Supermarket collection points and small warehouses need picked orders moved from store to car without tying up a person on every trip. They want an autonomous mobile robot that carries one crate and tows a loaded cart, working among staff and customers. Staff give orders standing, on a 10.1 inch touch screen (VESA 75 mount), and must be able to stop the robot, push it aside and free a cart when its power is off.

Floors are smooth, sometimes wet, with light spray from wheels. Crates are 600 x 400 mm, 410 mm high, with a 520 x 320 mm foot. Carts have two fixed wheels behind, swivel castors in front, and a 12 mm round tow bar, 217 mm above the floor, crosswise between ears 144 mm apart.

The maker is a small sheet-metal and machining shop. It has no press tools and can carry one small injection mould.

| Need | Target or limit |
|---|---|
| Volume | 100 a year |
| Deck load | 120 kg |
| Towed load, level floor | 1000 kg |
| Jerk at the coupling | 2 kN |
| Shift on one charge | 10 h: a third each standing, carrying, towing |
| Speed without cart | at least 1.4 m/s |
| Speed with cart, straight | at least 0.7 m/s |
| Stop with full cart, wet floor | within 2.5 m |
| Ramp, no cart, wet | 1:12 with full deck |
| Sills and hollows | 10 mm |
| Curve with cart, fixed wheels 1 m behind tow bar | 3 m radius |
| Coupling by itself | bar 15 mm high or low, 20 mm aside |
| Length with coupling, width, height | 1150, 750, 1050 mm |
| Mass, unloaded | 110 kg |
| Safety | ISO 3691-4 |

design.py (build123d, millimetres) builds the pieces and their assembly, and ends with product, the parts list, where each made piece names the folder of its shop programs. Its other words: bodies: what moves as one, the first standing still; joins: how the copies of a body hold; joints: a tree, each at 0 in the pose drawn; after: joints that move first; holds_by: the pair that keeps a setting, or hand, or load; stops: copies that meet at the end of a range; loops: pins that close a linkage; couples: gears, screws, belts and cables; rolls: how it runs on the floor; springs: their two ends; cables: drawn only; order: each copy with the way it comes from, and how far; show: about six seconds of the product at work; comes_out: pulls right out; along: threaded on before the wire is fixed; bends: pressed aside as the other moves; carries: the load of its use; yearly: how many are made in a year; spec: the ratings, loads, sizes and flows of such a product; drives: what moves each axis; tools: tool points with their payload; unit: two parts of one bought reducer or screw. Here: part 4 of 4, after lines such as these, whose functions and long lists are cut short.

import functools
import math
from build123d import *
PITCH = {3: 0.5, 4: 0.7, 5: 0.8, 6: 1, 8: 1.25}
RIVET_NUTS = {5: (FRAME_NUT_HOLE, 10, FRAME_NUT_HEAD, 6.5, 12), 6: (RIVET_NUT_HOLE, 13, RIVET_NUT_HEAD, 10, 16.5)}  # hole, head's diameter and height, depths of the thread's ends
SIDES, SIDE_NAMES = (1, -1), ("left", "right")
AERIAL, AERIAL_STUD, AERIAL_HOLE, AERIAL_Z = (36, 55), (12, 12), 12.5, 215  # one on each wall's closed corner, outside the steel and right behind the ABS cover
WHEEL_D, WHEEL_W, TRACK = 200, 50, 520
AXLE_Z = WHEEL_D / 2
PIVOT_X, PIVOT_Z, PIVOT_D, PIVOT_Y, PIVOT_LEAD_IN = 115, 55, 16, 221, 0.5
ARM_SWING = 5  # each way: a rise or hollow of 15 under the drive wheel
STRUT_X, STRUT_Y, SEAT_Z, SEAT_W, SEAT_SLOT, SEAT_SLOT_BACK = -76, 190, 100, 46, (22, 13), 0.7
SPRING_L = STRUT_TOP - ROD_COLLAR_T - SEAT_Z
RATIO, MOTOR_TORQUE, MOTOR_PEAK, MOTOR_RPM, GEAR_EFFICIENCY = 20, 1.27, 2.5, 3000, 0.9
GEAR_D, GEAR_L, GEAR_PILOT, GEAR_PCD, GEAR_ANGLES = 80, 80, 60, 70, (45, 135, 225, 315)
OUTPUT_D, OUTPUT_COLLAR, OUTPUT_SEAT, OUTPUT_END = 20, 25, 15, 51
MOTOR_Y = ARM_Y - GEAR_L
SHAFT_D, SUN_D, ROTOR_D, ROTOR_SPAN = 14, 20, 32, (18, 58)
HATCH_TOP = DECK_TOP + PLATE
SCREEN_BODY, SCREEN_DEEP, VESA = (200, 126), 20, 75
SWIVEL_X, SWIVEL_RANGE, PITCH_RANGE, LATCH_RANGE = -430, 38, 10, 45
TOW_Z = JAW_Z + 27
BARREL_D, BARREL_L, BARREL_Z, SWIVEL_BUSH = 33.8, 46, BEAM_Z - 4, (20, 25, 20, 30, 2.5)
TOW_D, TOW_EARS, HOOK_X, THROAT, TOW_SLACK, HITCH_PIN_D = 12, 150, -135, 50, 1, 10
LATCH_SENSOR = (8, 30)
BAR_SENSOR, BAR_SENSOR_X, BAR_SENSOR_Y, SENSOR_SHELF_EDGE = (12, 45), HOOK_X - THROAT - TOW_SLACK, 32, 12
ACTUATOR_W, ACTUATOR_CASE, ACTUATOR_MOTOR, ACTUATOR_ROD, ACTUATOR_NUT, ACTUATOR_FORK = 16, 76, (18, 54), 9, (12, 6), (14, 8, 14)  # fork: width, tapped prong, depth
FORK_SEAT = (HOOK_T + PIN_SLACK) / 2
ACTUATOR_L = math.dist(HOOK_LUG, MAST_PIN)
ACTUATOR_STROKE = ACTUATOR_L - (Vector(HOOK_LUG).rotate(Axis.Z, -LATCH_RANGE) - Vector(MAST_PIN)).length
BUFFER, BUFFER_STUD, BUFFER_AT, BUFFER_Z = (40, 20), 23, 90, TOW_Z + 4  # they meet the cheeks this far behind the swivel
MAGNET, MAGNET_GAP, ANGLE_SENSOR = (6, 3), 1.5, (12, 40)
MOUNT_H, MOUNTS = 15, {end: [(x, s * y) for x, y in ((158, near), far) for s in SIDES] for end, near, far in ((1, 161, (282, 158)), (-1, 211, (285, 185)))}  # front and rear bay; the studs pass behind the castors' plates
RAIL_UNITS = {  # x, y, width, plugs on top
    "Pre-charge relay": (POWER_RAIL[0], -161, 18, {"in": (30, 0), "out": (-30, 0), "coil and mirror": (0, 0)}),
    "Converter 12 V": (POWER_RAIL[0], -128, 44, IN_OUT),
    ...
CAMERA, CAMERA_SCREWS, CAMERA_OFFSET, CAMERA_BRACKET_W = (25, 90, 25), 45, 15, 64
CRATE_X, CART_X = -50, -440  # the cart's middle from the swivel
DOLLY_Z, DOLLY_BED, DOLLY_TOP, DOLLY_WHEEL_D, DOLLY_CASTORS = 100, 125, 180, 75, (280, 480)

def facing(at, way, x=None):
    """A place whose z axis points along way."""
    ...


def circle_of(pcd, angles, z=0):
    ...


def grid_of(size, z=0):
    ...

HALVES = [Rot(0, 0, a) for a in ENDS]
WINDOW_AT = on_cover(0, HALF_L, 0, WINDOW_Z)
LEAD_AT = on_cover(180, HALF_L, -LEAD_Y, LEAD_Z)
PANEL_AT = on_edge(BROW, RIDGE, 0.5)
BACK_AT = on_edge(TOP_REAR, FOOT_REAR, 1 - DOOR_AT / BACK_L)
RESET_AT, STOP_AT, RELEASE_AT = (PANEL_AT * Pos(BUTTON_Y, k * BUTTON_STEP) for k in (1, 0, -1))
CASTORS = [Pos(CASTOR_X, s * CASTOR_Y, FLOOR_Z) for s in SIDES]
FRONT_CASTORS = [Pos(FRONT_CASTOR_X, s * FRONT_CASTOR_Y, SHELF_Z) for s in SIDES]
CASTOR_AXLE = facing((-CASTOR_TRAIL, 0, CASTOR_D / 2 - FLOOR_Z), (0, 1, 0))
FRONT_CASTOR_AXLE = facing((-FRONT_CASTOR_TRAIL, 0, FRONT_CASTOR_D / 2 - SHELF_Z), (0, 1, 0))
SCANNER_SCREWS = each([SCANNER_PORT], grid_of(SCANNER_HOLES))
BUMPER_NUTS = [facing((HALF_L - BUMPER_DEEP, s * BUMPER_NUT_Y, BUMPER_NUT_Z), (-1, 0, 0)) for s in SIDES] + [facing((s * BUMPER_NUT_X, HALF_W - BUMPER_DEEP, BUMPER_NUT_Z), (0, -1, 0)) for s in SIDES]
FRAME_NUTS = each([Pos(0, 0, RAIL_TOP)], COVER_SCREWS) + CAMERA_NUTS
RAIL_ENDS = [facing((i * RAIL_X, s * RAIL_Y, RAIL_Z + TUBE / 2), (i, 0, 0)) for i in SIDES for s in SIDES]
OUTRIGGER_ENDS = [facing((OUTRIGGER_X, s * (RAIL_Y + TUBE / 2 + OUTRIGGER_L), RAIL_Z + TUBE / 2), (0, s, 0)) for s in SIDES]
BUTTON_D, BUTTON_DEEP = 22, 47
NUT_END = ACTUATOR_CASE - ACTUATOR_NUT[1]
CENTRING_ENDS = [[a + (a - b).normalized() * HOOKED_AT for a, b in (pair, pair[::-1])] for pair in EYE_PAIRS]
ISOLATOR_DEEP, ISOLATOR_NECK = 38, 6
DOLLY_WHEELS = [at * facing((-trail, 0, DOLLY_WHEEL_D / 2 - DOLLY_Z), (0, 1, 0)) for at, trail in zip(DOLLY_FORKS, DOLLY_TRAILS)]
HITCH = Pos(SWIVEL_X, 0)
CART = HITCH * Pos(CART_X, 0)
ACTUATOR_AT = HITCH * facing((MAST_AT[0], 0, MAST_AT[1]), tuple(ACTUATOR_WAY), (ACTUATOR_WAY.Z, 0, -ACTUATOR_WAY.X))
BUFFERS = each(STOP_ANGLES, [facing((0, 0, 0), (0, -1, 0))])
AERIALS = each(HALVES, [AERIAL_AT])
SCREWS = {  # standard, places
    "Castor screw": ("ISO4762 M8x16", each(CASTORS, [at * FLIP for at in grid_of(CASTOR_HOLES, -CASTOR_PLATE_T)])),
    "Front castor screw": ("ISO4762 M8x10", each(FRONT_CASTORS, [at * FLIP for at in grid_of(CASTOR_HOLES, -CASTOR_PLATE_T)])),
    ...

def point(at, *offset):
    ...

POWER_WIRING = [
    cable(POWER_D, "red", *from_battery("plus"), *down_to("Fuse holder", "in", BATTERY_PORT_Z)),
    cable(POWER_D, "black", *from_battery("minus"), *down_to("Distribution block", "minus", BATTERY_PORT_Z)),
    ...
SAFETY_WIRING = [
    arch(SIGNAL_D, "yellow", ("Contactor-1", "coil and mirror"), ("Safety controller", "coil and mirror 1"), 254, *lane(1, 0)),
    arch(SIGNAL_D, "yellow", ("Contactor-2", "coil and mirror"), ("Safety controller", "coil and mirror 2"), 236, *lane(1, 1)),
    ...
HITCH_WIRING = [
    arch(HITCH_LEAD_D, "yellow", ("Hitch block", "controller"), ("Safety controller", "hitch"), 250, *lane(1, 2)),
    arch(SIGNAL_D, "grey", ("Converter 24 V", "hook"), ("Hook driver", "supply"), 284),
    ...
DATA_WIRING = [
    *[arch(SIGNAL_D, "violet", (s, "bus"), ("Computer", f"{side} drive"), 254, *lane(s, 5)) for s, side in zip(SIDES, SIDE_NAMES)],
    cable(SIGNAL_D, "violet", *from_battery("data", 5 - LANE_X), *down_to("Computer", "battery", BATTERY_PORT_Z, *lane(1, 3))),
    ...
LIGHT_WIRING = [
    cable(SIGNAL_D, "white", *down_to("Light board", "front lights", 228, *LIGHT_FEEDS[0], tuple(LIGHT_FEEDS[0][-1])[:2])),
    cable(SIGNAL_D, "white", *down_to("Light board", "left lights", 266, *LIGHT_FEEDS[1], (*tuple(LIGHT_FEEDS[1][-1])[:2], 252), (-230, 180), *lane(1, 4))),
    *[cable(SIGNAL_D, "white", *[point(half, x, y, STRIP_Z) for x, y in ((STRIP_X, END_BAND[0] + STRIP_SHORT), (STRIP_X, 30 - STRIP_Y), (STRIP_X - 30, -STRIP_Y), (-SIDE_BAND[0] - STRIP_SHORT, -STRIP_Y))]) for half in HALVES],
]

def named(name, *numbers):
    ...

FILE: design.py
def every(name, count):
    return named(name, *range(1, count + 1))


def sided(i, *names):
    """The copies of side i; a name is "Piece" or ("Piece", copies a side)."""
    counts = [(n, 1) if isinstance(n, str) else n for n in names]
    return [f"{name}-{i * count + k + 1}" for name, count in counts for k in range(count)]


def made(material, finish, *names):
    return {name: {"folder": name.lower().replace(" ", "_"), "material": material, "finish": finish} for name in names}


def unit(bought, *parts, **more):
    """parts: name, material, finish, grams and, where it has any, threads."""
    return {name: {"bought": bought, "material": material, "finish": finish, "grams": grams, **({"threads": threads} if threads else {}), **more} for name, material, finish, grams, *threads in parts}


def thread(d, at, start, end, pitch=None, male=False):
    """Along the z axis of a place."""
    return {"male": male, "d": d, "pitch": pitch or PITCH[d], "from": [round(v, 3) for v in point(at, 0, 0, start)], "to": [round(v, 3) for v in point(at, 0, 0, end)]}


def button(bought, name, top, collar, colour):
    return unit(bought, (f"{name} button body", "PA6", collar, 14, thread(BUTTON_D, Pos(), -0.5, -13, 1.5, True)), (f"{name} button {top}", "PA6", colour, 6), (f"{name} button contacts", "PA6", "grey plastic", 28))


def way(at, sign=1):
    return [round(v, 4) for v in (point(at, 0, 0, sign) - at.position)]


def step(copies, direction, travel):
    return {"put": [copies] if isinstance(copies, str) else copies, "from": list(direction), "travel": travel}


def along(copies, *moves):
    return {"put": copies, "path": [list(move) for move in moves]}


def behind_panel(copy):
    """Comes straight in through the door's opening."""
    return step(copy, way(PANEL_AT, -1), 340)


def drive_in(name, numbers=None, travel=60):
    """A step for each direction that the screws of this name point in."""
    places, groups = SCREWS[name][1], {}
    for n in numbers or range(1, len(places) + 1):
        groups.setdefault(tuple(way(places[n - 1])), []).append(f"{name}-{n}")
    return [step(copies, direction, travel) for direction, copies in groups.items()]


def group(name, *steps):
    return {"group": name, "steps": list(steps)}


def first(*copies):
    return {"put": list(copies)}


ABOVE, BELOW, AHEAD, BEHIND, LEFT, RIGHT = (0, 0, 1), (0, 0, -1), (1, 0, 0), (-1, 0, 0), (0, 1, 0), (0, -1, 0)
S235, AL5052, C45 = "mild steel S235", "aluminium 5052-H32", "steel C45"
WHITE, BLACK, ZINC, RED = "#eeeae0 paint", "black paint", "zinc steel", "#b01c1c plastic"
HERE = Pos()
ALL_CASTORS = [  # name, pieces, copy, the body that carries it, place, axle
    *[(f"front {side}", "Front castor", i + 1, f"{side} arm", FRONT_CASTORS[i], FRONT_CASTOR_AXLE) for i, side in enumerate(SIDE_NAMES)],
    *[(f"rear {side}", "Castor", i + 1, "frame", CASTORS[i], CASTOR_AXLE) for i, side in enumerate(SIDE_NAMES)],
]
CASTOR_NAMES = [name for name, *_ in ALL_CASTORS]
FLOORS = ("Front floor plate-1", "Rear floor plate-1")
CART_WAY = 250
BUTTONS = {"Stop": "head", "Reset": "cap", "Release": "cap"}


def towing(distance):
    return {"roll": distance, **{f"cart wheel {n}": round(math.degrees(2 * distance / DOLLY_WHEEL_D)) for n in range(1, 5)}}


def drive_order(i):
    side, s = SIDE_NAMES[i], SIDES[i]
    out, inward = (0, s, 0), (0, -s, 0)
    mine = functools.partial(sided, i)

    def screwed(name, count):
        return drive_in(name, range(i * count + 1, (i + 1) * count + 1), 80)

    return [
        group(f"{side} strut", first(*mine("Spring rod")), step(mine("Stop ring"), BELOW, 90), step(mine("Wheel spring"), BELOW, 220)),
        group(f"{side} rocker", first(f"{side.title()} arm-1"), step(mine("Arm sleeve"), out, 60), step(mine("Castor shelf", "Arm weight"), ABOVE, 20), step(f"Arm bush-{i + 1}", out, 20), step(f"Arm bush-{i + 3}", inward, 20),
              step(mine("Gearbox case", "Gearbox output", "Gearbox seal", "Motor case", "Motor rotor") + named("Gearbox bearing", i + 1, i + 3), inward, 70), *screwed("Gearbox screw", 4),
              step(mine("Wheel key"), AHEAD, 10), step(f"@{side} strut", ABOVE, 70), step(f"Stop ring-{i + 3}", BELOW, 30), step(f"Washer-{i + 1}", BELOW, 20), step(mine("Strut nut"), BELOW, 20),
              step(mine("Wheel hub", "Tyre"), out, 70), step(mine("Hub washer"), out, 30), *screwed("Wheel screw", 1),
              step(mine("Front castor plate", "Front castor fork", "Front castor wheel"), BELOW, 60), *screwed("Front castor screw", 4)),
        step(f"@{side} rocker", BELOW, 260),
        step(mine("Arm pin"), inward, 110), step(mine("Arm circlip"), out, 8), *screwed("Strut screw", 1),
    ]


def upright_order(i):
    out = (0, SIDES[i], 0)
    return [
        group(f"upright {i + 1}", first(f"Upright-{i + 1}"), *[step(nut, ABOVE, 240) for nut in sided(i, ("Slot nut", 3))], step(f"Upright cap-{i + 1}", ABOVE, 15)),
        group(f"upright foot {i + 1}", first(f"Upright foot-{i + 1}"), step(f"Slot nut-{i + 7}", AHEAD, 40), step(f"Upright cap-{i + 3}", BEHIND, 15)),
        step(f"@upright {i + 1}", out, 20), step(f"@upright foot {i + 1}", out, 20), *drive_in("Upright screw", (*range(3 * i + 1, 3 * i + 4), i + 7), 20),
    ]


FRAME_WELDS = [
    *[(nut, FLOORS[1]) for nut in every("Weld nut", 8)],
    *zip(every("Cross member", 2), FLOORS),
    *[(f"Post-{n + 1}", other) for n in range(4) for other in (f"Cross member-{n // 2 + 1}", f"Middle tie-{n // 2 + 1}", f"Web-{n % 2 + 1}")],
    *[(f"Web-{n}", other) for n in (1, 2) for other in (*FLOORS, *every("Middle tie", 2), f"Top rail-{n}", "Battery tray-1")],
    *[(f"Bulkhead-{n + 1}", other) for n in range(4) for other in (FLOORS[n // 2], f"Web-{n % 2 + 1}")],
    *[("Battery tray-1", post) for post in every("Post", 4)],
    *[(lug, FLOORS[0]) for lug in every("Pivot lug", 4)],
    *[(f"Bay wall-{i + 1}", other) for i in (0, 1) for other in (FLOORS[i], f"End tie-{i + 1}", *every("Top rail", 2), *sided(i, ("Bulkhead", 2)))],
    *[(f"Top rail-{n}", other) for n in (1, 2) for other in (*every("Middle tie", 2), *every("End tie", 2), f"Outrigger-{n}")],
    *zip(every("Deck boss", 8), 3 * every("Top rail", 2) + every("Outrigger", 2)),
]
OTHER_WELDS = [
    *[(f"{part}-{i + 1}", f"{side.title()} arm-1") for i, side in enumerate(SIDE_NAMES) for part in ("Arm sleeve", "Castor shelf", "Arm weight")],
    *[(f"{side.title()} console side-1", other) for i, side in enumerate(SIDE_NAMES) for other in ("Console shell-1", "Console back-1", f"Foot bar-{i + 1}")], ("Console back-1", "Console shell-1"),
    *[(other, "Beam-1") for other in ("Left tail bracket-1", "Right tail bracket-1", "Swivel barrel-1", *every("Stop angle", 2))],
    *[(cheek, other) for cheek in every("Drawbar cheek", 2) for other in ("Drawbar floor-1", "Drawbar fork-1")], ("Sensor shelf-1", "Drawbar fork-1"),
]
PRESSED = [  # bought bushes, the console's dowels and self-clinching parts are drawn at their holes' size, though they come oversize or knurled
    *[(f"Arm bush-{n + 1}", f"Arm sleeve-{n % 2 + 1}") for n in range(4)], *[(bush_copy, "Swivel barrel-1") for bush_copy in every("Swivel bush", 2)],
    *zip(every("Stop ring", 2), every("Spring rod", 2)),
    *zip(every("Upright cap", 4), every("Upright", 2) + every("Upright foot", 2)),
    *zip(every("Rail plug", 6), 2 * every("Top rail", 2) + every("Outrigger", 2)),
    *[(standoff, "Control plate-1") for standoff in every("Standoff", 4)], *[(standoff, "Console back-1") for standoff in every("Door standoff", 8)], *[(pin, "Deck-1") for pin in every("Console dowel", 2)],
    *[("Mast pin-1", cheek) for cheek in every("Drawbar cheek", 2)],
]
GLUED = [
    *[(f"{kind} LED strip-{n}", f"{kind} light band-{n}") for n in (1, 2) for kind in ("End", "Side")],  # in clear silicone
    ("Window-1", "Upper cover-1"), ("Pitch pad-1", "Drawbar floor-1"), ("Angle magnet-1", "Swivel pin-1"), ("Kerb-1", "Deck-1"),
    ("Deck seal-1", "Upper cover-1"), ("Hatch seal-1", "Hatch-1"), ("Door seal-1", "Console back-1"), ("Screen seal-1", "Console shell-1"), *[(pad, "Battery strap-1") for pad in every("Strap pad", 2)],
    # retaining compound of medium strength keeps the pins from turning, and thread locker holds the running gear's screws
    ("Arm pin-1", "Pivot lug-1"), ("Arm pin-2", "Pivot lug-3"), *[(pin, "Drawbar cheek-1") for pin in every("Hitch pin", 2)],
    *[(f"{name} screw-{n}", f"{seat}-{n}") for n in (1, 2) for name, seat in (("Wheel", "Gearbox output"), ("Strut", "Spring rod"))],
    *[(f"{name} screw-{n + 1}", f"{seat}-{n // 4 + 1}") for n in range(8) for name, seat in (("Gearbox", "Gearbox case"), ("Front castor", "Castor shelf"))],
    *zip(every("Castor screw", 8), every("Weld nut", 8)), ("Fork screw-1", "Actuator rod-1"),
]
RAIL_COPIES = {name if name[-2] == "-" else f"{name}-1": "Power rail-1" if at[0] < 0 else "Control rail-1" for name, at in RAIL_UNITS.items()}
SNAPPED = [*RAIL_COPIES.items(), *[(copy, FLOORS[1]) for copy in every("Motor grommet", 2) + every("Encoder grommet", 2)], ("Lead grommet-1", "Upper cover-1"), *zip(every("Blanking plug", 2), every("Web", 2)),
           *[(f"Cable saddle-{n + 1}", f"Middle tie-{n // 2 + 1}") for n in range(4)], *zip(every("Wall grommet", 2) + every("Light grommet", 2), 2 * every("Bay wall", 2)),
           *[(f"{kind} circlip-{n}", f"{kind} pin-{n}") for kind, count in (("Arm", 2), ("Swivel", 1), ("Hitch", 2)) for n in range(1, count + 1)]]

product = {
    "name": "Cart towing mobile robot",
    "yearly": 100,
    "pieces": {
        **made(S235, BLACK, "Front floor plate", "Rear floor plate", "Cross member", "Post", "Web", "Bulkhead", "Battery tray", "Pivot lug", "Bay wall", "Top rail", "Middle tie", "End tie", "Outrigger", "Deck boss",
               "Left arm", "Right arm", "Castor shelf", "Arm sleeve", "Arm weight"),
        **made(S235, ZINC, "Hub washer", "Stop angle", "Battery strap", "Camera bracket", "Left tail bracket", "Right tail bracket", "Beam", "Swivel barrel", "Drawbar cheek", "Drawbar floor", "Drawbar fork",
               "Sensor shelf", "Sensor bridge"),
        **made(C45, ZINC, "Arm pin", "Swivel pin", "Hitch pin", "Spring rod"),
        **made("alloy steel 42CrMo4", "blackened steel", "Hook"),
        **made("spring steel", "steel", "Wheel spring", "Centring spring"),
        **made("rubber NBR", "black rubber", "Stop ring", "Pitch pad"),
        **made(AL5052, "aluminium", "Power plate", "Control plate", "Screen clamp"),
        **made(AL5052, WHITE, "Deck", "Hatch", "Console shell", "Console back", "Console door", "Left console side", "Right console side", "Foot bar"),
        **made("aluminium 6063-T6", "aluminium", "Upright", "Upright foot"),
        **made("ABS", "#eeeae0 plastic", "Upper cover", "Corner cap"),
        **made("HDPE", "#eeeae0 plastic", "Bumper"),
        **made("acrylic", "#8fe09b plastic", "End light band", "Side light band"),
        **made("acrylic", "#16181a plastic", "Window"),
        **made("beech", "#c4713a paint", "Crate rail"),
        **made("FR4", "green", "Light board"),
        **{name: {"bought": standard} for name, (standard, _) in SCREWS.items()},
        "Deck screw": {"bought": SCREWS["Deck screw"][0], "finish": WHITE},
        **{name: {"bought": standard} for name, standard in (("Strut nut", "ISO7040 M8"), ("Buffer nut", "ISO7040 M8"), ("Socket nut", "ISO10511 M3"), ("Standoff", "STANDOFF M3x10"), ("Door standoff", "STANDOFF M4x4"),
                                                             ("Wood screw", "WOOD 5x50"), ("Console dowel", "ISO2338 6x16"), ("Mast pin", "ISO2338 6x26"), ("Angle magnet", "MAGNET 6x3"))},
        **unit("hexagon weld nut DIN 929 M8, plain steel", ("Weld nut", S235, BLACK, 5, thread(8, HERE, -0.8, 6.5))),
        **unit("swivel castor, plate 100 x 85, polyurethane wheel 100 x 32, 128 high, 150 kg", ("Castor plate", ZINC, ZINC, 295), ("Castor fork", ZINC, ZINC, 304), ("Castor wheel", "polyurethane on nylon", "grey plastic", 198)),
        **unit("swivel castor, plate 100 x 85, polyurethane wheel 80 x 30, 102 high, 120 kg", ("Front castor plate", ZINC, ZINC, 295), ("Front castor fork", ZINC, ZINC, 250),
               ("Front castor wheel", "polyurethane on nylon", "grey plastic", 120)),
        **unit("flanged sintered bush 16 x 22 x 16, flange 28 x 3", ("Arm bush", "sintered bronze", "bronze", 23.6)),
        **unit("flanged sintered bush 20 x 25 x 20, flange 30 x 2.5", ("Swivel bush", "sintered bronze", "bronze", 27)),
        **unit("shaft circlip DIN 471 16 x 1, groove 15.2 x 1.1", ("Arm circlip", "spring steel", "blackened steel", 0.7), flexible=True),
        **unit("shaft circlip DIN 471 20 x 1.2, groove 19 x 1.3", ("Swivel circlip", "spring steel", "blackened steel", 1.3), flexible=True),
        **unit("shaft circlip DIN 471 10 x 1, groove 9.6 x 1.1", ("Hitch circlip", "spring steel", "blackened steel", 0.4), flexible=True),
        **unit("large or penny washer M8, 30 x 1.5, zinc steel", ("Washer", ZINC, ZINC, 7.7)),
        **unit("self-adhesive soft EPDM foam strip 19 x 19, 2.3 m", ("Deck seal", "foam", "black rubber", 95)),
        **unit("self-adhesive EPDM foam strip 4 x 3, 1.7 m", ("Hatch seal", "foam", "black rubber", 3)),
        **unit("self-adhesive EPDM foam strip 6 x 3, 2 m", ("Door seal", "foam", "black rubber", 5)),
        **unit("self-adhesive EPDM rubber strip 8 x 6, 1.1 m", ("Kerb", "rubber EPDM", "black rubber", 60)),
        **unit("self-adhesive EPDM foam strip 6 x 3, 0.8 m", ("Screen seal", "foam", "black rubber", 2)),
        **unit("self-adhesive EPDM foam pad 40 x 28 x 4", ("Strap pad", "foam", "black rubber", 1)),
        **unit("push-mount cable saddle 33 x 13 with latch, hole 4.8", ("Cable saddle", "PA6", "white plastic", 1)),
        **unit("shim ring DIN 988 20 x 28 x 1", ("Shim ring", "spring steel", "steel", 2.4)),
        **unit("planetary servo gearmotor 48 V 400 W, 1.27 N m at 3000 rpm, 20:1, keyed output 20, with 1.3 N m brake, safety encoder and two sockets, IP65",
               ("Gearbox case", "steel", "blackened steel", 1100, *[thread(6, at, 0, -15) for at in circle_of(GEAR_PCD, GEAR_ANGLES)]),
               ("Gearbox output", "steel", "steel", 1000, thread(8, HERE, OUTPUT_END, OUTPUT_END - 22)), ("Gearbox bearing", "bearing steel", "steel", 80), ("Gearbox seal", "rubber NBR", "black rubber", 9),
               ("Motor case", "aluminium, with stator and brake", "black paint", 1400), ("Motor rotor", "steel with neodymium magnets", "steel", 400)),
        **unit("parallel key DIN 6885, round ends, 6 x 6 x 28", ("Wheel key", C45, "steel", 7.5)),
        **unit("drive wheel 200 x 50, polyurethane 75 Shore A cast on an aluminium centre, keyed bore 20, 300 kg", ("Wheel hub", "aluminium", "aluminium", 850), ("Tyre", "polyurethane", "#2a2a2a plastic", 500)),
        **unit("safety laser scanner, 270 degrees, 3 m protective field, 24 V 4 W, Ethernet",
               ("Scanner body", "aluminium", "#1d1d1d paint", 520, *[thread(5, at, 0, -10) for at in SCANNER_SCREWS]), ("Scanner optics", "PC", "black plastic", 130)),
        **unit("rubber buffer mount 15 x 15 M4, stud 8 mm and tapped hole", ("Rubber mount", "rubber", "black rubber", 6, thread(4, HERE, 0, -8, male=True), thread(4, HERE, MOUNT_H, MOUNT_H - 6))),
        **unit("top-hat rail EN 60715 35 x 7.5, 350 long", ("Power rail", ZINC, ZINC, 120)),
        **unit("top-hat rail EN 60715 35 x 7.5, 180 long", ("Control rail", ZINC, ZINC, 62)),
        **unit("DC converter 48 V to 12 V 100 W, for top-hat rail", ("Converter 12 V", "aluminium", "aluminium", 260)),
        **unit("DC converter 48 V to 24 V 150 W, for top-hat rail", ("Converter 24 V", "aluminium", "aluminium", 320)),
        **unit("two-pole distribution terminal block 80 A with branch fuses, for top-hat rail", ("Distribution block", "PA6", "grey plastic", 180)),
        **unit("DC contactor 48 V 50 A, coil 24 V 3 W, mirror contact, for top-hat rail", ("Contactor", "PA6", "dark grey plastic", 300)),
        **unit("relay with force-guided contacts, 60 V DC 3 A, coil 24 V 1 W, for top-hat rail", ("Pre-charge relay", "PA6", "grey plastic", 70)),
        **unit("wire-wound resistor 22 ohm 50 W in an aluminium case", ("Pre-charge resistor", "aluminium", "brass", 32)),
        **unit("reversing DC motor driver (H-bridge) 24 V 2 A with current limit, for top-hat rail", ("Hook driver", "PA6", "green plastic", 90)),
        **unit("pluggable terminal block, twelve poles 24 V 4 A, keyed, for top-hat rail", ("Hitch block", "PA6", "grey plastic", 50)),
        **unit("fuse holder with 40 A DC fuse 14 x 51, for top-hat rail", ("Fuse holder", "PA6", "white plastic", 110)),
        **unit("pluggable terminal block, four poles 60 V 57 A, keyed, for top-hat rail", ("Harness block", "PA6", "grey plastic", 120)),
        **unit("safety controller 24 V 5 W, 28 inputs, 12 outputs, speed monitor for two encoders, Ethernet, for top-hat rail", ("Safety controller", "PC", "yellow plastic", 300)),
        **unit("Ethernet switch, 4 ports with PoE, 24 V 9 W, for top-hat rail", ("Ethernet switch", "aluminium", "blue paint", 150)),
        **unit("dual-band wireless router with two aerial sockets (RP-SMA), PoE 5 W, for top-hat rail", ("Router", "ABS", "black plastic", 130)),
        **unit("screw-mount aerial 2.4 and 5 GHz, 36 x 55, stud M12 x 1, coaxial lead, IP67", ("Aerial", "ASA", "black plastic", 40, thread(AERIAL_STUD[0], HERE, 0, -AERIAL_STUD[1], 1, True))),
        **unit("servo drive 48 V, 12 A rated, 24 A peak, CANopen, safe stop 1 and safe torque off, encoder signals passed on, brake output", ("Servo drive", "aluminium", "black paint", 320)),
        **unit("fanless computer 12 V 25 W with inertial sensor and CAN", ("Computer", "aluminium", "dark grey paint", 800)),
        **unit("lithium-ion battery pack 48 V 45 Ah with BMS protection, thermistor and fused charge port", ("Battery", "ABS", "#24405e plastic", 13000)),
        **unit("depth camera 90 x 25 x 25, USB 5 V 3 W", ("Camera", "aluminium", "aluminium", 72, *[thread(3, facing((0, s * CAMERA_SCREWS / 2, 0), BEHIND), 0, -6) for s in SIDES])),
        **unit("blind rivet nut M6, flat head, sheet 3-5.5, steel", ("Rivet nut", ZINC, ZINC, 4.7, thread(6, HERE, -RIVET_NUTS[6][3], -RIVET_NUTS[6][4]))),
        **unit("blind rivet nut M5, flat head, sheet 0.5-3, steel", ("Frame nut", ZINC, ZINC, 2, thread(5, HERE, -RIVET_NUTS[5][3], -RIVET_NUTS[5][4]))),
        **unit("ribbed end plug for square tube 25.4 x 2.1", ("Rail plug", "polyethylene", "black plastic", 3.7)),
        **unit("rigid RGB LED strip 24 V 4 W, 350 long, sealed", ("End LED strip", "coated board", "white plastic", 14)),
        **unit("rigid RGB LED strip 24 V 5 W, 400 long, sealed", ("Side LED strip", "coated board", "white plastic", 16)),
        **unit("battery isolator switch 48 V 63 A, 22 mm panel hole, IP65", ("Isolator", "PA6", "black plastic", 110, thread(BUTTON_D, HERE, 0, ISOLATOR_NECK, 1.5, True))),
        **unit("bezel nut M22 x 1.5", ("Isolator bezel", "PA6", "black plastic", 4, thread(BUTTON_D, HERE, 0, ISOLATOR_NECK, 1.5))),
        **unit("split rubber grommet that grips a 10 mm cable, hole 20, panel 4.8", ("Motor grommet", "rubber", "black rubber", 3)),
        **unit("split rubber grommet that grips a 6 mm cable, hole 20, panel 4.8", ("Encoder grommet", "rubber", "black rubber", 3.5)),
        **unit("split rubber grommet that grips a 6 mm cable, hole 12, panel 3.5", ("Lead grommet", "rubber", "black rubber", 1.1)),
        **unit("split rubber grommet that grips a 6 mm cable, hole 12, panel 2", ("Wall grommet", "rubber", "black rubber", 0.9)),
        **unit("split rubber grommet that grips a 4 mm cable, hole 12, panel 2", ("Light grommet", "rubber", "black rubber", 1)),
        **unit("blind rubber grommet, hole 9, panel 3", ("Blanking plug", "rubber", "black rubber", 0.8)),
        **unit("front-mounted touch screen 10.1 inch, housing 236 x 158 x 8, rear box 200 x 126, 12 V 8 W, VESA 75", ("Screen", "aluminium and glass", "#0c0c10 plastic", 950, *[thread(4, at, 0, 8) for at in grid_of((VESA, VESA), -SCREEN_DEEP)])),
        **button("emergency stop button, 22 mm hole, 30 mm head, twist release, two NC contacts 24 V, IP65", "Stop", "head", "#d8d4cc plastic", RED),
        **button("push button, 22 mm hole, flush, two contacts 24 V, IP65", "Reset", "cap", "chrome", "#d8c8c0 plastic"),
        **button("push button, 22 mm hole, guard ring, two contacts 24 V, IP65", "Release", "cap", RED, RED),
        **unit("flat sealing ring 22 x 27 x 1", ("Button seal", "rubber NBR", "black rubber", 0.3)),
        **unit("flat sealing ring 8 x 12 x 1", ("Service seal", "rubber NBR", "black rubber", 0.1)),
        **unit("fixing ring M22 x 1.5", ("Button nut", "PA6", "grey plastic", 4, thread(BUTTON_D, HERE, 0, 6, 1.5))),
        **unit("panel socket M8 with cap, IP67, 4 poles, USB", ("Service socket", "brass", "black plastic", 9, thread(8, HERE, 0, -14, 1, True))),
        **unit("panel nut M8 x 1", ("Service socket nut", "brass", "nickel", 1.5, thread(8, HERE, 0, 3, 1))),
        **unit("two-pole panel socket 60 V 30 A, keyed, touch-proof", ("Charge socket", "PC", "black plastic", 22)),
        **unit("end cap for 30 x 30 profile", ("Upright cap", "PA6", "#c9cccd plastic", 3)),
        **unit("slot nut M6 for slot 8", ("Slot nut", ZINC, ZINC, 10, thread(6, HERE, 2, -6))),
        **unit("spring anchor eye M5, eye 6", ("Spring eye", "stainless steel", "steel", 4, thread(5, HERE, 0, -5, male=True))),
        **unit("miniature linear actuator 24 V 1 A, 150 N, 25 mm/s, stroke 50, self-locking, end switches, fork end, IP65", ("Actuator case", "aluminium", "black paint", 110),
               ("Actuator rod", "steel", "steel", 50, thread(5, facing((0, FORK_SEAT, ACTUATOR_L), RIGHT), 0, -ACTUATOR_FORK[1]))),
        **unit("shoulder screw 6 x 20, M5, ISO 7379, 12.9", ("Fork screw", "alloy steel 12.9", "blackened steel", 8.2, thread(5, HERE, -2.4, -9.5, male=True))),
        **unit("inductive safety sensor M8 x 1, 2 mm range, two opposed outputs, 24 V", ("Latch sensor", "stainless steel", "steel", 10, thread(LATCH_SENSOR[0], HERE, 0, LATCH_SENSOR[1] - 5, 1, True))),
        **unit("inductive safety sensor M12 x 1, 6 mm range, two opposed outputs, 24 V", ("Bar sensor", "stainless steel", "steel", 24, thread(BAR_SENSOR[0], HERE, 0, BAR_SENSOR[1] - 5, 1, True))),
        **unit("thin nut M8 x 1", ("Sensor nut", "brass", "nickel", 3, thread(8, HERE, 0, 4, 1))),
        **unit("contactless angle sensor M12 x 1 for a diametral magnet, 24 V", ("Angle sensor", "stainless steel", "steel", 22, thread(ANGLE_SENSOR[0], HERE, 0, ANGLE_SENSOR[1] - 5, 1, True))),
        **{name: piece for name in ("Angle sensor nut", "Bar sensor nut", "Aerial nut") for piece in unit("thin nut M12 x 1", (name, "brass", "nickel", 4.5, thread(12, HERE, 0, 4, 1))).values()},
        **unit("rubber stop buffer 40 x 20, 57 Shore A, bonded to a steel plate with one stud M8 x 23", ("Buffer", "rubber NR", "black rubber", 55, thread(8, HERE, 0, -BUFFER_STUD, male=True))),
        **unit("junction box, four M8 ports 2 A, angled 12-pole M12 trunk plug, 24 V, IP67", ("Hitch box", "PA6", "black plastic", 55)),
        **unit("stacking crate 600 x 400 x 410", ("Crate", "PP", "#4c4f52 plastic", 3000), prop=True),
        **unit("crate dolly 600 x 400 with tow bar, two fixed wheels and two swivel castors", ("Dolly", "PP", "#3c3e40 plastic", 4000), ("Dolly wheel", "PA6", "#202020 plastic", 110), prop=True),
    },

    "bodies": {
        "frame": [FLOORS[0]],
        **{f"{side} arm": [f"{side.title()} arm-1", *sided(i, "Arm sleeve", "Castor shelf", "Arm weight", "Front castor plate", ("Front castor screw", 4), "Gearbox case", "Gearbox seal", "Motor case", ("Gearbox screw", 4)),
                           *[f"{name}-{n}" for name in ("Arm bush", "Gearbox bearing") for n in (i + 1, i + 3)]] for i, side in enumerate(SIDE_NAMES)},
        **{f"{side} wheel": sided(i, "Tyre", "Wheel hub", "Gearbox output", "Wheel key", "Hub washer", "Wheel screw") for i, side in enumerate(SIDE_NAMES)},
        **{f"{side} rotor": sided(i, "Motor rotor") for i, side in enumerate(SIDE_NAMES)},
        **{f"{name} {body}": [f"{kind} {part}-{n}"] for name, kind, n, *_ in ALL_CASTORS for body, part in (("fork", "fork"), ("castor", "wheel"))},
        "swivel": ["Swivel pin-1", "Shim ring-1", "Swivel circlip-1", "Angle magnet-1"],
        "drawbar": ["Drawbar floor-1", "Drawbar fork-1", "Sensor shelf-1", "Pitch pad-1", "Latch sensor-1", "Sensor nut-1", "Bar sensor-1", "Bar sensor nut-1", "Mast pin-1",
                    *[copy for name in ("Drawbar cheek", "Hitch pin", "Hitch circlip", "Spring eye") for copy in every(name, 2)]],
        "hook": ["Hook-1"],
        "actuator": ["Actuator case-1"],
        "actuator rod": ["Actuator rod-1", "Fork screw-1"],
        "stop button": ["Stop button head-1"],
        "cart": ["Dolly-1", "Crate-2"],
        **{f"cart wheel {n}": [f"Dolly wheel-{n}"] for n in range(1, 5)},
    },
    "joins": [
        *[[*pair, "weld"] for pair in FRAME_WELDS + OTHER_WELDS],  # MIG on steel, TIG on the console, projection welds at the nuts
        *[[*pair, "press"] for pair in PRESSED],
        *[[*pair, "glue"] for pair in GLUED],
        *[[*pair, "snap"] for pair in SNAPPED],
        *[[f"Rivet nut-{n + 1}", f"Bumper-{n // 4 + 1}", "crimp"] for n in range(8)],
        *[[f"Frame nut-{n + 1}", member, "crimp"] for n, member in enumerate(2 * every("Top rail", 2) + 2 * every("End tie", 2) + named("End tie", 1, 1) + named("Beam", 1, 1))],
        *[[f"Rivet nut-{n + 8}", f"Web-{n}", "crimp"] for n in (1, 2)],
        ["Crate-1", "Hatch-1", "rests"], ["Crate-2", "Dolly-1", "rests"],
    ],
    "joints": [
        # The rockers swing where the floor is uneven; a level floor holds them at 0.
        *[joint for side, s in zip(SIDE_NAMES, SIDES) for joint in (
            {"name": f"{side} arm", "type": "hinge", "on": "frame", "moves": f"{side} arm", "at": [PIVOT_X, s * PIVOT_Y, PIVOT_Z], "axis": LEFT, "range": [-ARM_SWING, ARM_SWING]},
            {"name": f"{side} wheel", "type": "hinge", "on": f"{side} arm", "moves": f"{side} wheel", "at": [0, s * TRACK / 2, AXLE_Z], "axis": LEFT},
            {"name": f"{side} rotor", "type": "hinge", "on": f"{side} arm", "moves": f"{side} rotor", "at": [0, s * (MOTOR_Y - ROTOR_SPAN[0]), AXLE_Z], "axis": LEFT})],
        *[joint for name, _, _, carrier, at, axle in ALL_CASTORS for joint in (
            {"name": f"{name} swivel", "type": "hinge", "on": carrier, "moves": f"{name} fork", "at": list(point(at, 0, 0, -10)), "axis": ABOVE},
            {"name": f"{name} castor", "type": "hinge", "on": f"{name} fork", "moves": f"{name} castor", "at": list(point(at * axle)), "axis": LEFT})],
        {"name": "hitch swivel", "type": "hinge", "on": "frame", "moves": "swivel", "at": [SWIVEL_X, 0, BARREL_Z + BARREL_L / 2], "axis": ABOVE, "range": [-SWIVEL_RANGE, SWIVEL_RANGE]},
        {"name": "hitch pitch", "type": "hinge", "on": "swivel", "moves": "drawbar", "at": [SWIVEL_X, 0, TOW_Z], "axis": LEFT, "range": [-PITCH_RANGE, PITCH_RANGE],
         "after": {"cart": CART_WAY}, "holds_by": ["Pitch pad-1", "Swivel pin-1"]},
        # The hook stands open until the bar sensor sees a tow bar; then the actuator shuts it, and its screw locks it there.
        {"name": "latch", "type": "hinge", "on": "drawbar", "moves": "hook", "at": list(point(HITCH, HOOK_X, 0, TOW_Z)), "axis": LEFT},
        {"name": "actuator swing", "type": "hinge", "on": "drawbar", "moves": "actuator", "at": list(point(ACTUATOR_AT)), "axis": LEFT},
        {"name": "actuator", "type": "slide", "on": "actuator", "moves": "actuator rod", "at": list(point(ACTUATOR_AT, 0, 0, NUT_END)), "axis": way(ACTUATOR_AT, -1), "range": [0, ACTUATOR_STROKE]},
        {"name": "stop button", "type": "slide", "on": "frame", "moves": "stop button", "at": list(STOP_AT.position), "axis": way(STOP_AT, -1), "range": [0, 5]},
        # The cart stands on its own wheels and its bar lies loose in the drawbar's mouth
        {"name": "cart", "type": "slide", "on": "swivel", "moves": "cart", "at": list(point(HITCH, HOOK_X - THROAT, 0, TOW_Z)), "axis": BEHIND, "range": [0, CART_WAY], "comes_out": True,
         "after": {"actuator": ACTUATOR_STROKE, "hitch pitch": 0}},
        *[{"name": f"cart wheel {n + 1}", "type": "hinge", "on": "cart", "moves": f"cart wheel {n + 1}", "at": list((CART * at).position), "axis": LEFT} for n, at in enumerate(DOLLY_WHEELS)],
    ],
    "stops": [
        *[{"joint": f"{side} arm", "at": k * ARM_SWING, "between": [f"{side.title()} arm-1", f"Stop ring-{i + 2 - k}"]} for i, side in enumerate(SIDE_NAMES) for k in (1, -1)],
        *[{"joint": "hitch swivel", "at": -s * SWIVEL_RANGE, "between": [f"Drawbar cheek-{i + 1}", f"Buffer-{i + 1}"]} for i, s in enumerate(SIDES)],
        *[{"joint": "hitch pitch", "at": s * PITCH_RANGE, "between": ["Drawbar cheek-1", "Swivel pin-1"]} for s in SIDES],
        *[{"joint": "actuator", "at": at, "between": ["Actuator rod-1", "Actuator case-1"]} for at in (0, ACTUATOR_STROKE)],
    ],
    "loops": [{"between": ["actuator rod", "hook"], "at": list(point(ACTUATOR_AT, 0, 0, ACTUATOR_L)), "axis": LEFT}],
    "couples": [{"follows": f"{side} rotor", "drive": f"{side} wheel", "ratio": RATIO, "between": sided(i, "Motor rotor", "Gearbox output"), "unit": True} for i, side in enumerate(SIDE_NAMES)],
    "drives": [
        *[{"joint": f"{side} wheel", "by": sided(i, "Motor case", "Motor rotor"), "rated": MOTOR_TORQUE * RATIO * GEAR_EFFICIENCY, "peak": MOTOR_PEAK * RATIO * GEAR_EFFICIENCY,
           "speed": MOTOR_RPM * 6 / RATIO, "brake": True} for i, side in enumerate(SIDE_NAMES)],
        {"joint": "actuator", "by": ["Actuator case-1", "Actuator rod-1"], "rated": 150, "peak": 150, "speed": 25, "brake": True},
    ],
    "tools": [{"on": "Hatch-1", "at": [CRATE_X, 0, HATCH_TOP], "payload_kg": 120}],
    "rolls": {"along": AHEAD, "wheels": [*[[f"{side} wheel", f"Tyre-{i + 1}"] for i, side in enumerate(SIDE_NAMES)], *[[f"{name} castor", f"{kind} wheel-{n}"] for name, kind, n, *_ in ALL_CASTORS]]},
    "springs": [
        *[{"copy": f"Wheel spring-{i + 1}", "from": [f"{side} arm", [STRUT_X, s * STRUT_Y, SEAT_Z]], "to": ["frame", [STRUT_X, s * STRUT_Y, SEAT_Z + SPRING_L]]} for i, (side, s) in enumerate(zip(SIDE_NAMES, SIDES))],
        *[{"copy": f"Centring spring-{i + 1}", "from": ["drawbar", list(near)], "to": ["frame", list(far)]} for i, (near, far) in enumerate(CENTRING_ENDS)],
    ],
    "bends": [["Pitch pad-1", "Swivel pin-1"]],
    # Supply rails
    #   48 V, 40 A: battery, fuse, isolator, distribution block; on through both contactors to the two servo drives (6 mm2, 20 A peak each).
    #     The pre-charge relay and its 22 ohm resistor bridge the second contactor only, so the first one cuts them off as well.
    #   24 V, 6 A: converter to the hook driver (1 A), and to the safety controller, which passes it on to scanners, switch, router, light board, coils,
    #     the hitch's sensors and the drives' logic and brakes; 4.5 A with everything on.
    #   12 V, 8 A: converter to the computer, which feeds screen and camera. Charging: side socket to the battery's own port, 15 A.
    # The isolator's and the charge socket's leads part at the harness block, and every other lead of the console at its own plug.
    # Each motor (10 A, 20 A peak, on 1.5 mm2) and its brake (0.3 A) hang on the orange cable of their servo drive, and its safety encoder on the green one.
    # The hook's actuator (1 A) hangs on the hook driver, an H-bridge that the safety controller runs either way, at a standstill only. Its two cores and the
    # hitch's three sensors share the 12-core trunk from the hitch block to the hitch box.
    # Inputs of the safety controller: stop button (two channels), reset, brake release, both scanners, both encoders (passed on by the drives, yellow),
    # the mirror contacts of both contactors and the pre-charge relay (each in the four-core cable of its coil), and the bar, latch and angle sensors.
    # "Cart on" is a latched state. Power-up sets it, and so does either hitch sensor or the order to shut the hook. It is cleared only when the controller has
    # run the hook open itself, both sensors report clear, and the rear scanner sees the cart's place empty. Each sensor has two opposed outputs, so a broken
    # lead reads as neither and stops the robot; so does the loss of the bar or of the shut hook while towing.
    # With a cart on, the speed is held to 0.8 m/s and, from the two encoders, to 0.1 m/s2 sideways (0.55 m/s on a radius of 3 m, 0.45 on 2 m). The robot then
    # takes no radius under 2 m, never turns on the spot, reverses only straight, and halts if the angle sensor passes 35 degrees. The fields follow speed, direction and cart.
    # The computer bars slopes from every route while a cart is on.
    # To stop, the controller has the drives brake on a ramp that it watches, then removes torque, opens both contactors and lets the brakes drop.
    # To start, it needs all three mirror contacts shut. It closes the first contactor, then the relay, which charges the drives' 2 mF with 2.5 A at most;
    # after 0.3 s, once the drives report the battery's voltage, it closes the second contactor and opens the relay. It gives up after 1 s.
    # The computer reaches drives and battery by CAN (violet), and safety controller, scanners and router by Ethernet (green). The router has a coaxial lead to each aerial.
    # The light board drives the front and right strips on one output, the left and rear strips on the other. There is no fan.
    "cables": POWER_WIRING + SAFETY_WIRING + HITCH_WIRING + DATA_WIRING + LIGHT_WIRING,
    "order": [
        first(FLOORS[0]), step("Cross member-1", ABOVE, 50), step(named("Post", 1, 2), ABOVE, 50), step(every("Pivot lug", 4), BELOW, 50),
        step("Web-1", LEFT, 10), step("Web-2", RIGHT, 10), step(FLOORS[1], BELOW, 50), step(every("Weld nut", 8), ABOVE, 20), step("Cross member-2", BEHIND, 50),
        step(named("Post", 3, 4), BEHIND, 50), step("Battery tray-1", ABOVE, 110), step(named("Bulkhead", 1, 3), LEFT, 130), step(named("Bulkhead", 2, 4), RIGHT, 130),
        step(every("Bay wall", 2), ABOVE, 130), step(every("Middle tie", 2), ABOVE, 50), step(every("Top rail", 2), ABOVE, 50), step(every("End tie", 2), ABOVE, 50),
        step(every("Outrigger", 2), ABOVE, 30), step(every("Deck boss", 8), ABOVE, 30),
        *[step(f"Frame nut-{n + 1}", way(at), 20) for n, at in enumerate(FRAME_NUTS)], *[step(f"Rail plug-{n + 1}", way(at), 20) for n, at in enumerate(RAIL_ENDS + OUTRIGGER_ENDS)],
        step(named("Rivet nut", 9, 10) + every("Blanking plug", 2) + every("Cable saddle", 4), ABOVE, 30),
        *[step([f"Castor {part}-{n}" for part in ("plate", "fork", "wheel")], BELOW, 60) for n in (1, 2)], *drive_in("Castor screw", travel=130),
        *[step(sided(i, "Scanner body", "Scanner optics"), (s, s, 0), 100) for i, s in enumerate(SIDES)], *drive_in("Scanner screw"),
        *[part for i, at in enumerate(AERIALS) for part in (step(f"Aerial-{i + 1}", way(at), 20), step(f"Aerial nut-{i + 1}", way(at, -1), 20))],
        step(every("Motor grommet", 2) + every("Encoder grommet", 2), ABOVE, 20), *[step(sided(i, "Wall grommet", "Light grommet"), (s, 0, 0), 15) for i, s in enumerate(SIDES)],
        *[part for i in (0, 1) for part in (
            group(f"bumper {i + 1}", first(f"Bumper-{i + 1}"), *[step(f"Rivet nut-{4 * i + k + 1}", way(HALVES[i] * at), 25) for k, at in enumerate(BUMPER_NUTS)]),
            step(f"@bumper {i + 1}", BELOW, 100))],
        *drive_in("Bumper screw", travel=30), *drive_order(0), *drive_order(1),
        step(every("Rubber mount", 8), ABOVE, 30),
        group("power gear", first("Power plate-1"), step("Power rail-1", ABOVE, 20), *drive_in("Rail screw", (1, 2)), step(every("Servo drive", 2), ABOVE, 30), *drive_in("Drive screw"),
              step("Pre-charge resistor-1", ABOVE, 20), *drive_in("Resistor screw"), step([copy for copy, rail in RAIL_COPIES.items() if rail == "Power rail-1"], ABOVE, 30)),
        group("control gear", first("Control plate-1"), step(every("Standoff", 4), BELOW, 20), step("Control rail-1", ABOVE, 20), *drive_in("Rail screw", (3, 4)),
              step([copy for copy, rail in RAIL_COPIES.items() if rail == "Control rail-1"], ABOVE, 30),
              step("Computer-1", ABOVE, 30), *drive_in("Computer screw"), step("Light board-1", ABOVE, 70), *drive_in("Board screw")),
        step("@power gear", ABOVE, 160), step("@control gear", ABOVE, 160), *drive_in("Mount screw"),
        step("Battery-1", ABOVE, 130), group("strap", first("Battery strap-1"), step(every("Strap pad", 2), BELOW, 30)), step("@strap", ABOVE, 40), *drive_in("Strap screw"),
        *[part for i, s in enumerate(SIDES) for kind, x, y in (("End", s, 0), ("Side", 0, s)) for part in (
            group(f"{kind} light {i + 1}", first(f"{kind} light band-{i + 1}"), step(f"{kind} LED strip-{i + 1}", (-x, -y, 0.1), 40)),
            step(f"@{kind} light {i + 1}", (x, y, 0), 70))],
        *drive_in("Band screw", travel=180), *[step(f"Corner cap-{i + 1}", (s, -s, 0), 150) for i, s in enumerate(SIDES)], *drive_in("Cap screw", travel=100),
        group("camera", first("Camera bracket-1"), step("Camera-1", AHEAD, 20), *drive_in("Camera screw")), step("@camera", AHEAD, 40), *drive_in("Camera bracket screw"),
        group("cover", first("Upper cover-1"), step("Window-1", way(WINDOW_AT, -1), 20), step("Lead grommet-1", way(LEAD_AT), 15), step("Deck seal-1", ABOVE, 15)),
        step("@cover", ABOVE, 160), *drive_in("Cover screw"),
        *[group(f"{side} console side", first(f"{side.title()} console side-1"), step(f"Foot bar-{i + 1}", ABOVE, 20)) for i, side in enumerate(SIDE_NAMES)],
        group("console back", first("Console back-1"), step(every("Door standoff", 8), way(BACK_AT, -1), 10)),
        group("console", first("Console shell-1"), step("@left console side", LEFT, 50), step("@right console side", RIGHT, 50), step("@console back", way(BACK_AT), 30),
              along(["Isolator-1"], (0, -100, 0), (-150, 0, 0)), step("Isolator bezel-1", LEFT, 30),
              step("Screen seal-1", way(PANEL_AT), 10), step("Screen-1", way(PANEL_AT), 50), behind_panel("Screen clamp-1"), *drive_in("Screen screw", travel=15),
              step([*every("Button seal", 3), "Service seal-1"], way(PANEL_AT), 10), *[step([f"{name} button body-1", f"{name} button {top}-1"], way(PANEL_AT), 30) for name, top in BUTTONS.items()],
              *[behind_panel(copy) for n, name in enumerate(BUTTONS) for copy in (f"Button nut-{n + 1}", f"{name} button contacts-1")],
              step("Service socket-1", way(PANEL_AT), 20), behind_panel("Service socket nut-1"),
              step("Charge socket-1", RIGHT, 40), *drive_in("Socket screw"), step(every("Socket nut", 2), LEFT, 15), step("Door seal-1", way(BACK_AT), 10)),
        group("deck", first("Deck-1"), step([*every("Console dowel", 2), "Kerb-1", *every("Crate rail", 2)], ABOVE, 20), step(every("Wood screw", 6), BELOW, 60),
              step("@console", ABOVE, 30), *drive_in("Console screw")),
        step("@deck", ABOVE, 30), *drive_in("Deck screw"),
        group("hatch", first("Hatch-1"), step("Hatch seal-1", BELOW, 10)), step("@hatch", ABOVE, 20), *drive_in("Hatch screw"),
        step("Console door-1", way(BACK_AT), 20), *drive_in("Door screw"),
        group("drawbar", first("Drawbar floor-1"), step("Drawbar cheek-1", LEFT, 20), step("Drawbar cheek-2", RIGHT, 20), step("Drawbar fork-1", BEHIND, 20), step("Sensor shelf-1", ABOVE, 20),
              step("Pitch pad-1", ABOVE, 50), step("Spring eye-1", LEFT, 15), step("Spring eye-2", RIGHT, 15), step("Latch sensor-1", LEFT, 15), step("Sensor nut-1", LEFT, 35),
              step("Bar sensor-1", ABOVE, 30), step("Bar sensor nut-1", ABOVE, 25)),
        group("tail frame", first("Beam-1"), step("Swivel barrel-1", ABOVE, 60), step(every("Stop angle", 2), BELOW, 20), step("Left tail bracket-1", LEFT, 20), step("Right tail bracket-1", RIGHT, 20),
              step(named("Frame nut", 11, 12), ABOVE, 20), step("Swivel bush-1", ABOVE, 25), step("Swivel bush-2", BELOW, 25),
              *[part for i, at in enumerate(BUFFERS) for part in (step(f"Buffer-{i + 1}", way(at), 25), step(f"Buffer nut-{i + 1}", way(at, -1), 25))],
              *upright_order(0), *upright_order(1), step("Spring eye-3", RIGHT, 15), step("Spring eye-4", LEFT, 15),
              step("Swivel pin-1", BELOW, 70), step("Shim ring-1", ABOVE, 15), step("Swivel circlip-1", ABOVE, 10), step("Angle magnet-1", ABOVE, 10),
              step("Sensor bridge-1", ABOVE, 20), step("Hitch box-1", ABOVE, 20), *drive_in("Box screw"), step("Angle sensor-1", ABOVE, 20), step("Angle sensor nut-1", ABOVE, 40),
              step("@drawbar", BELOW, 50), step("Hitch pin-1", LEFT, 35), step("Hitch circlip-1", RIGHT, 10), step(every("Centring spring", 2), ABOVE, 25)),
        step("@tail frame", ABOVE, 150), *drive_in("Bracket screw"),
        step("Crate-1", ABOVE, 110),
        group("cart", first("Dolly-1", *every("Dolly wheel", 4)), step("Crate-2", ABOVE, 70)),
        step("@cart", BEHIND, 100),
        step("Hook-1", ABOVE, 190), step("Hitch pin-2", LEFT, 40), step("Hitch circlip-2", RIGHT, 10),
        step(["Actuator case-1", "Actuator rod-1"], ABOVE, 160), step("Mast pin-1", LEFT, 40), step("Fork screw-1", RIGHT, 40),
    ],
    "show": [
        {"light": True, "seconds": 0.4},
        {"move": towing(500), "seconds": 1.2},
        {"move": {**towing(800), "hitch swivel": 25, **{f"{name} swivel": 20 if "front" in name else -20 for name in CASTOR_NAMES}}, "seconds": 1.1},
        {"move": {**towing(1100), "hitch swivel": 0, **{f"{name} swivel": 0 for name in CASTOR_NAMES}}, "seconds": 1.1},
        {"move": {"actuator": ACTUATOR_STROKE}, "seconds": 2},
        {"move": {"roll": 1100 + CART_WAY, "cart": CART_WAY}, "seconds": 1},
    ],
    "carries": [{"on": ["Hatch-1"], "newtons": 1200}],
    "spec": {
        "grams": 92500, "run_hours": 10,
        "volts": 48, "watts": 185,  # estimated, the mean over a shift: 107 W of electrics, and a third each of standing, carrying 120 kg (50 W) and towing 1000 kg (177 W)
        "mates": [["Screen-1", "VESA 75"]],
        "loads": [{"on": "Hook-1", "newtons": 2000, "way": BEHIND, "at": list(point(HITCH, HOOK_X - THROAT - TOW_D / 2 - TOW_SLACK, 0, TOW_Z))}],  # a jerk of the 1000 kg cart
    },
}
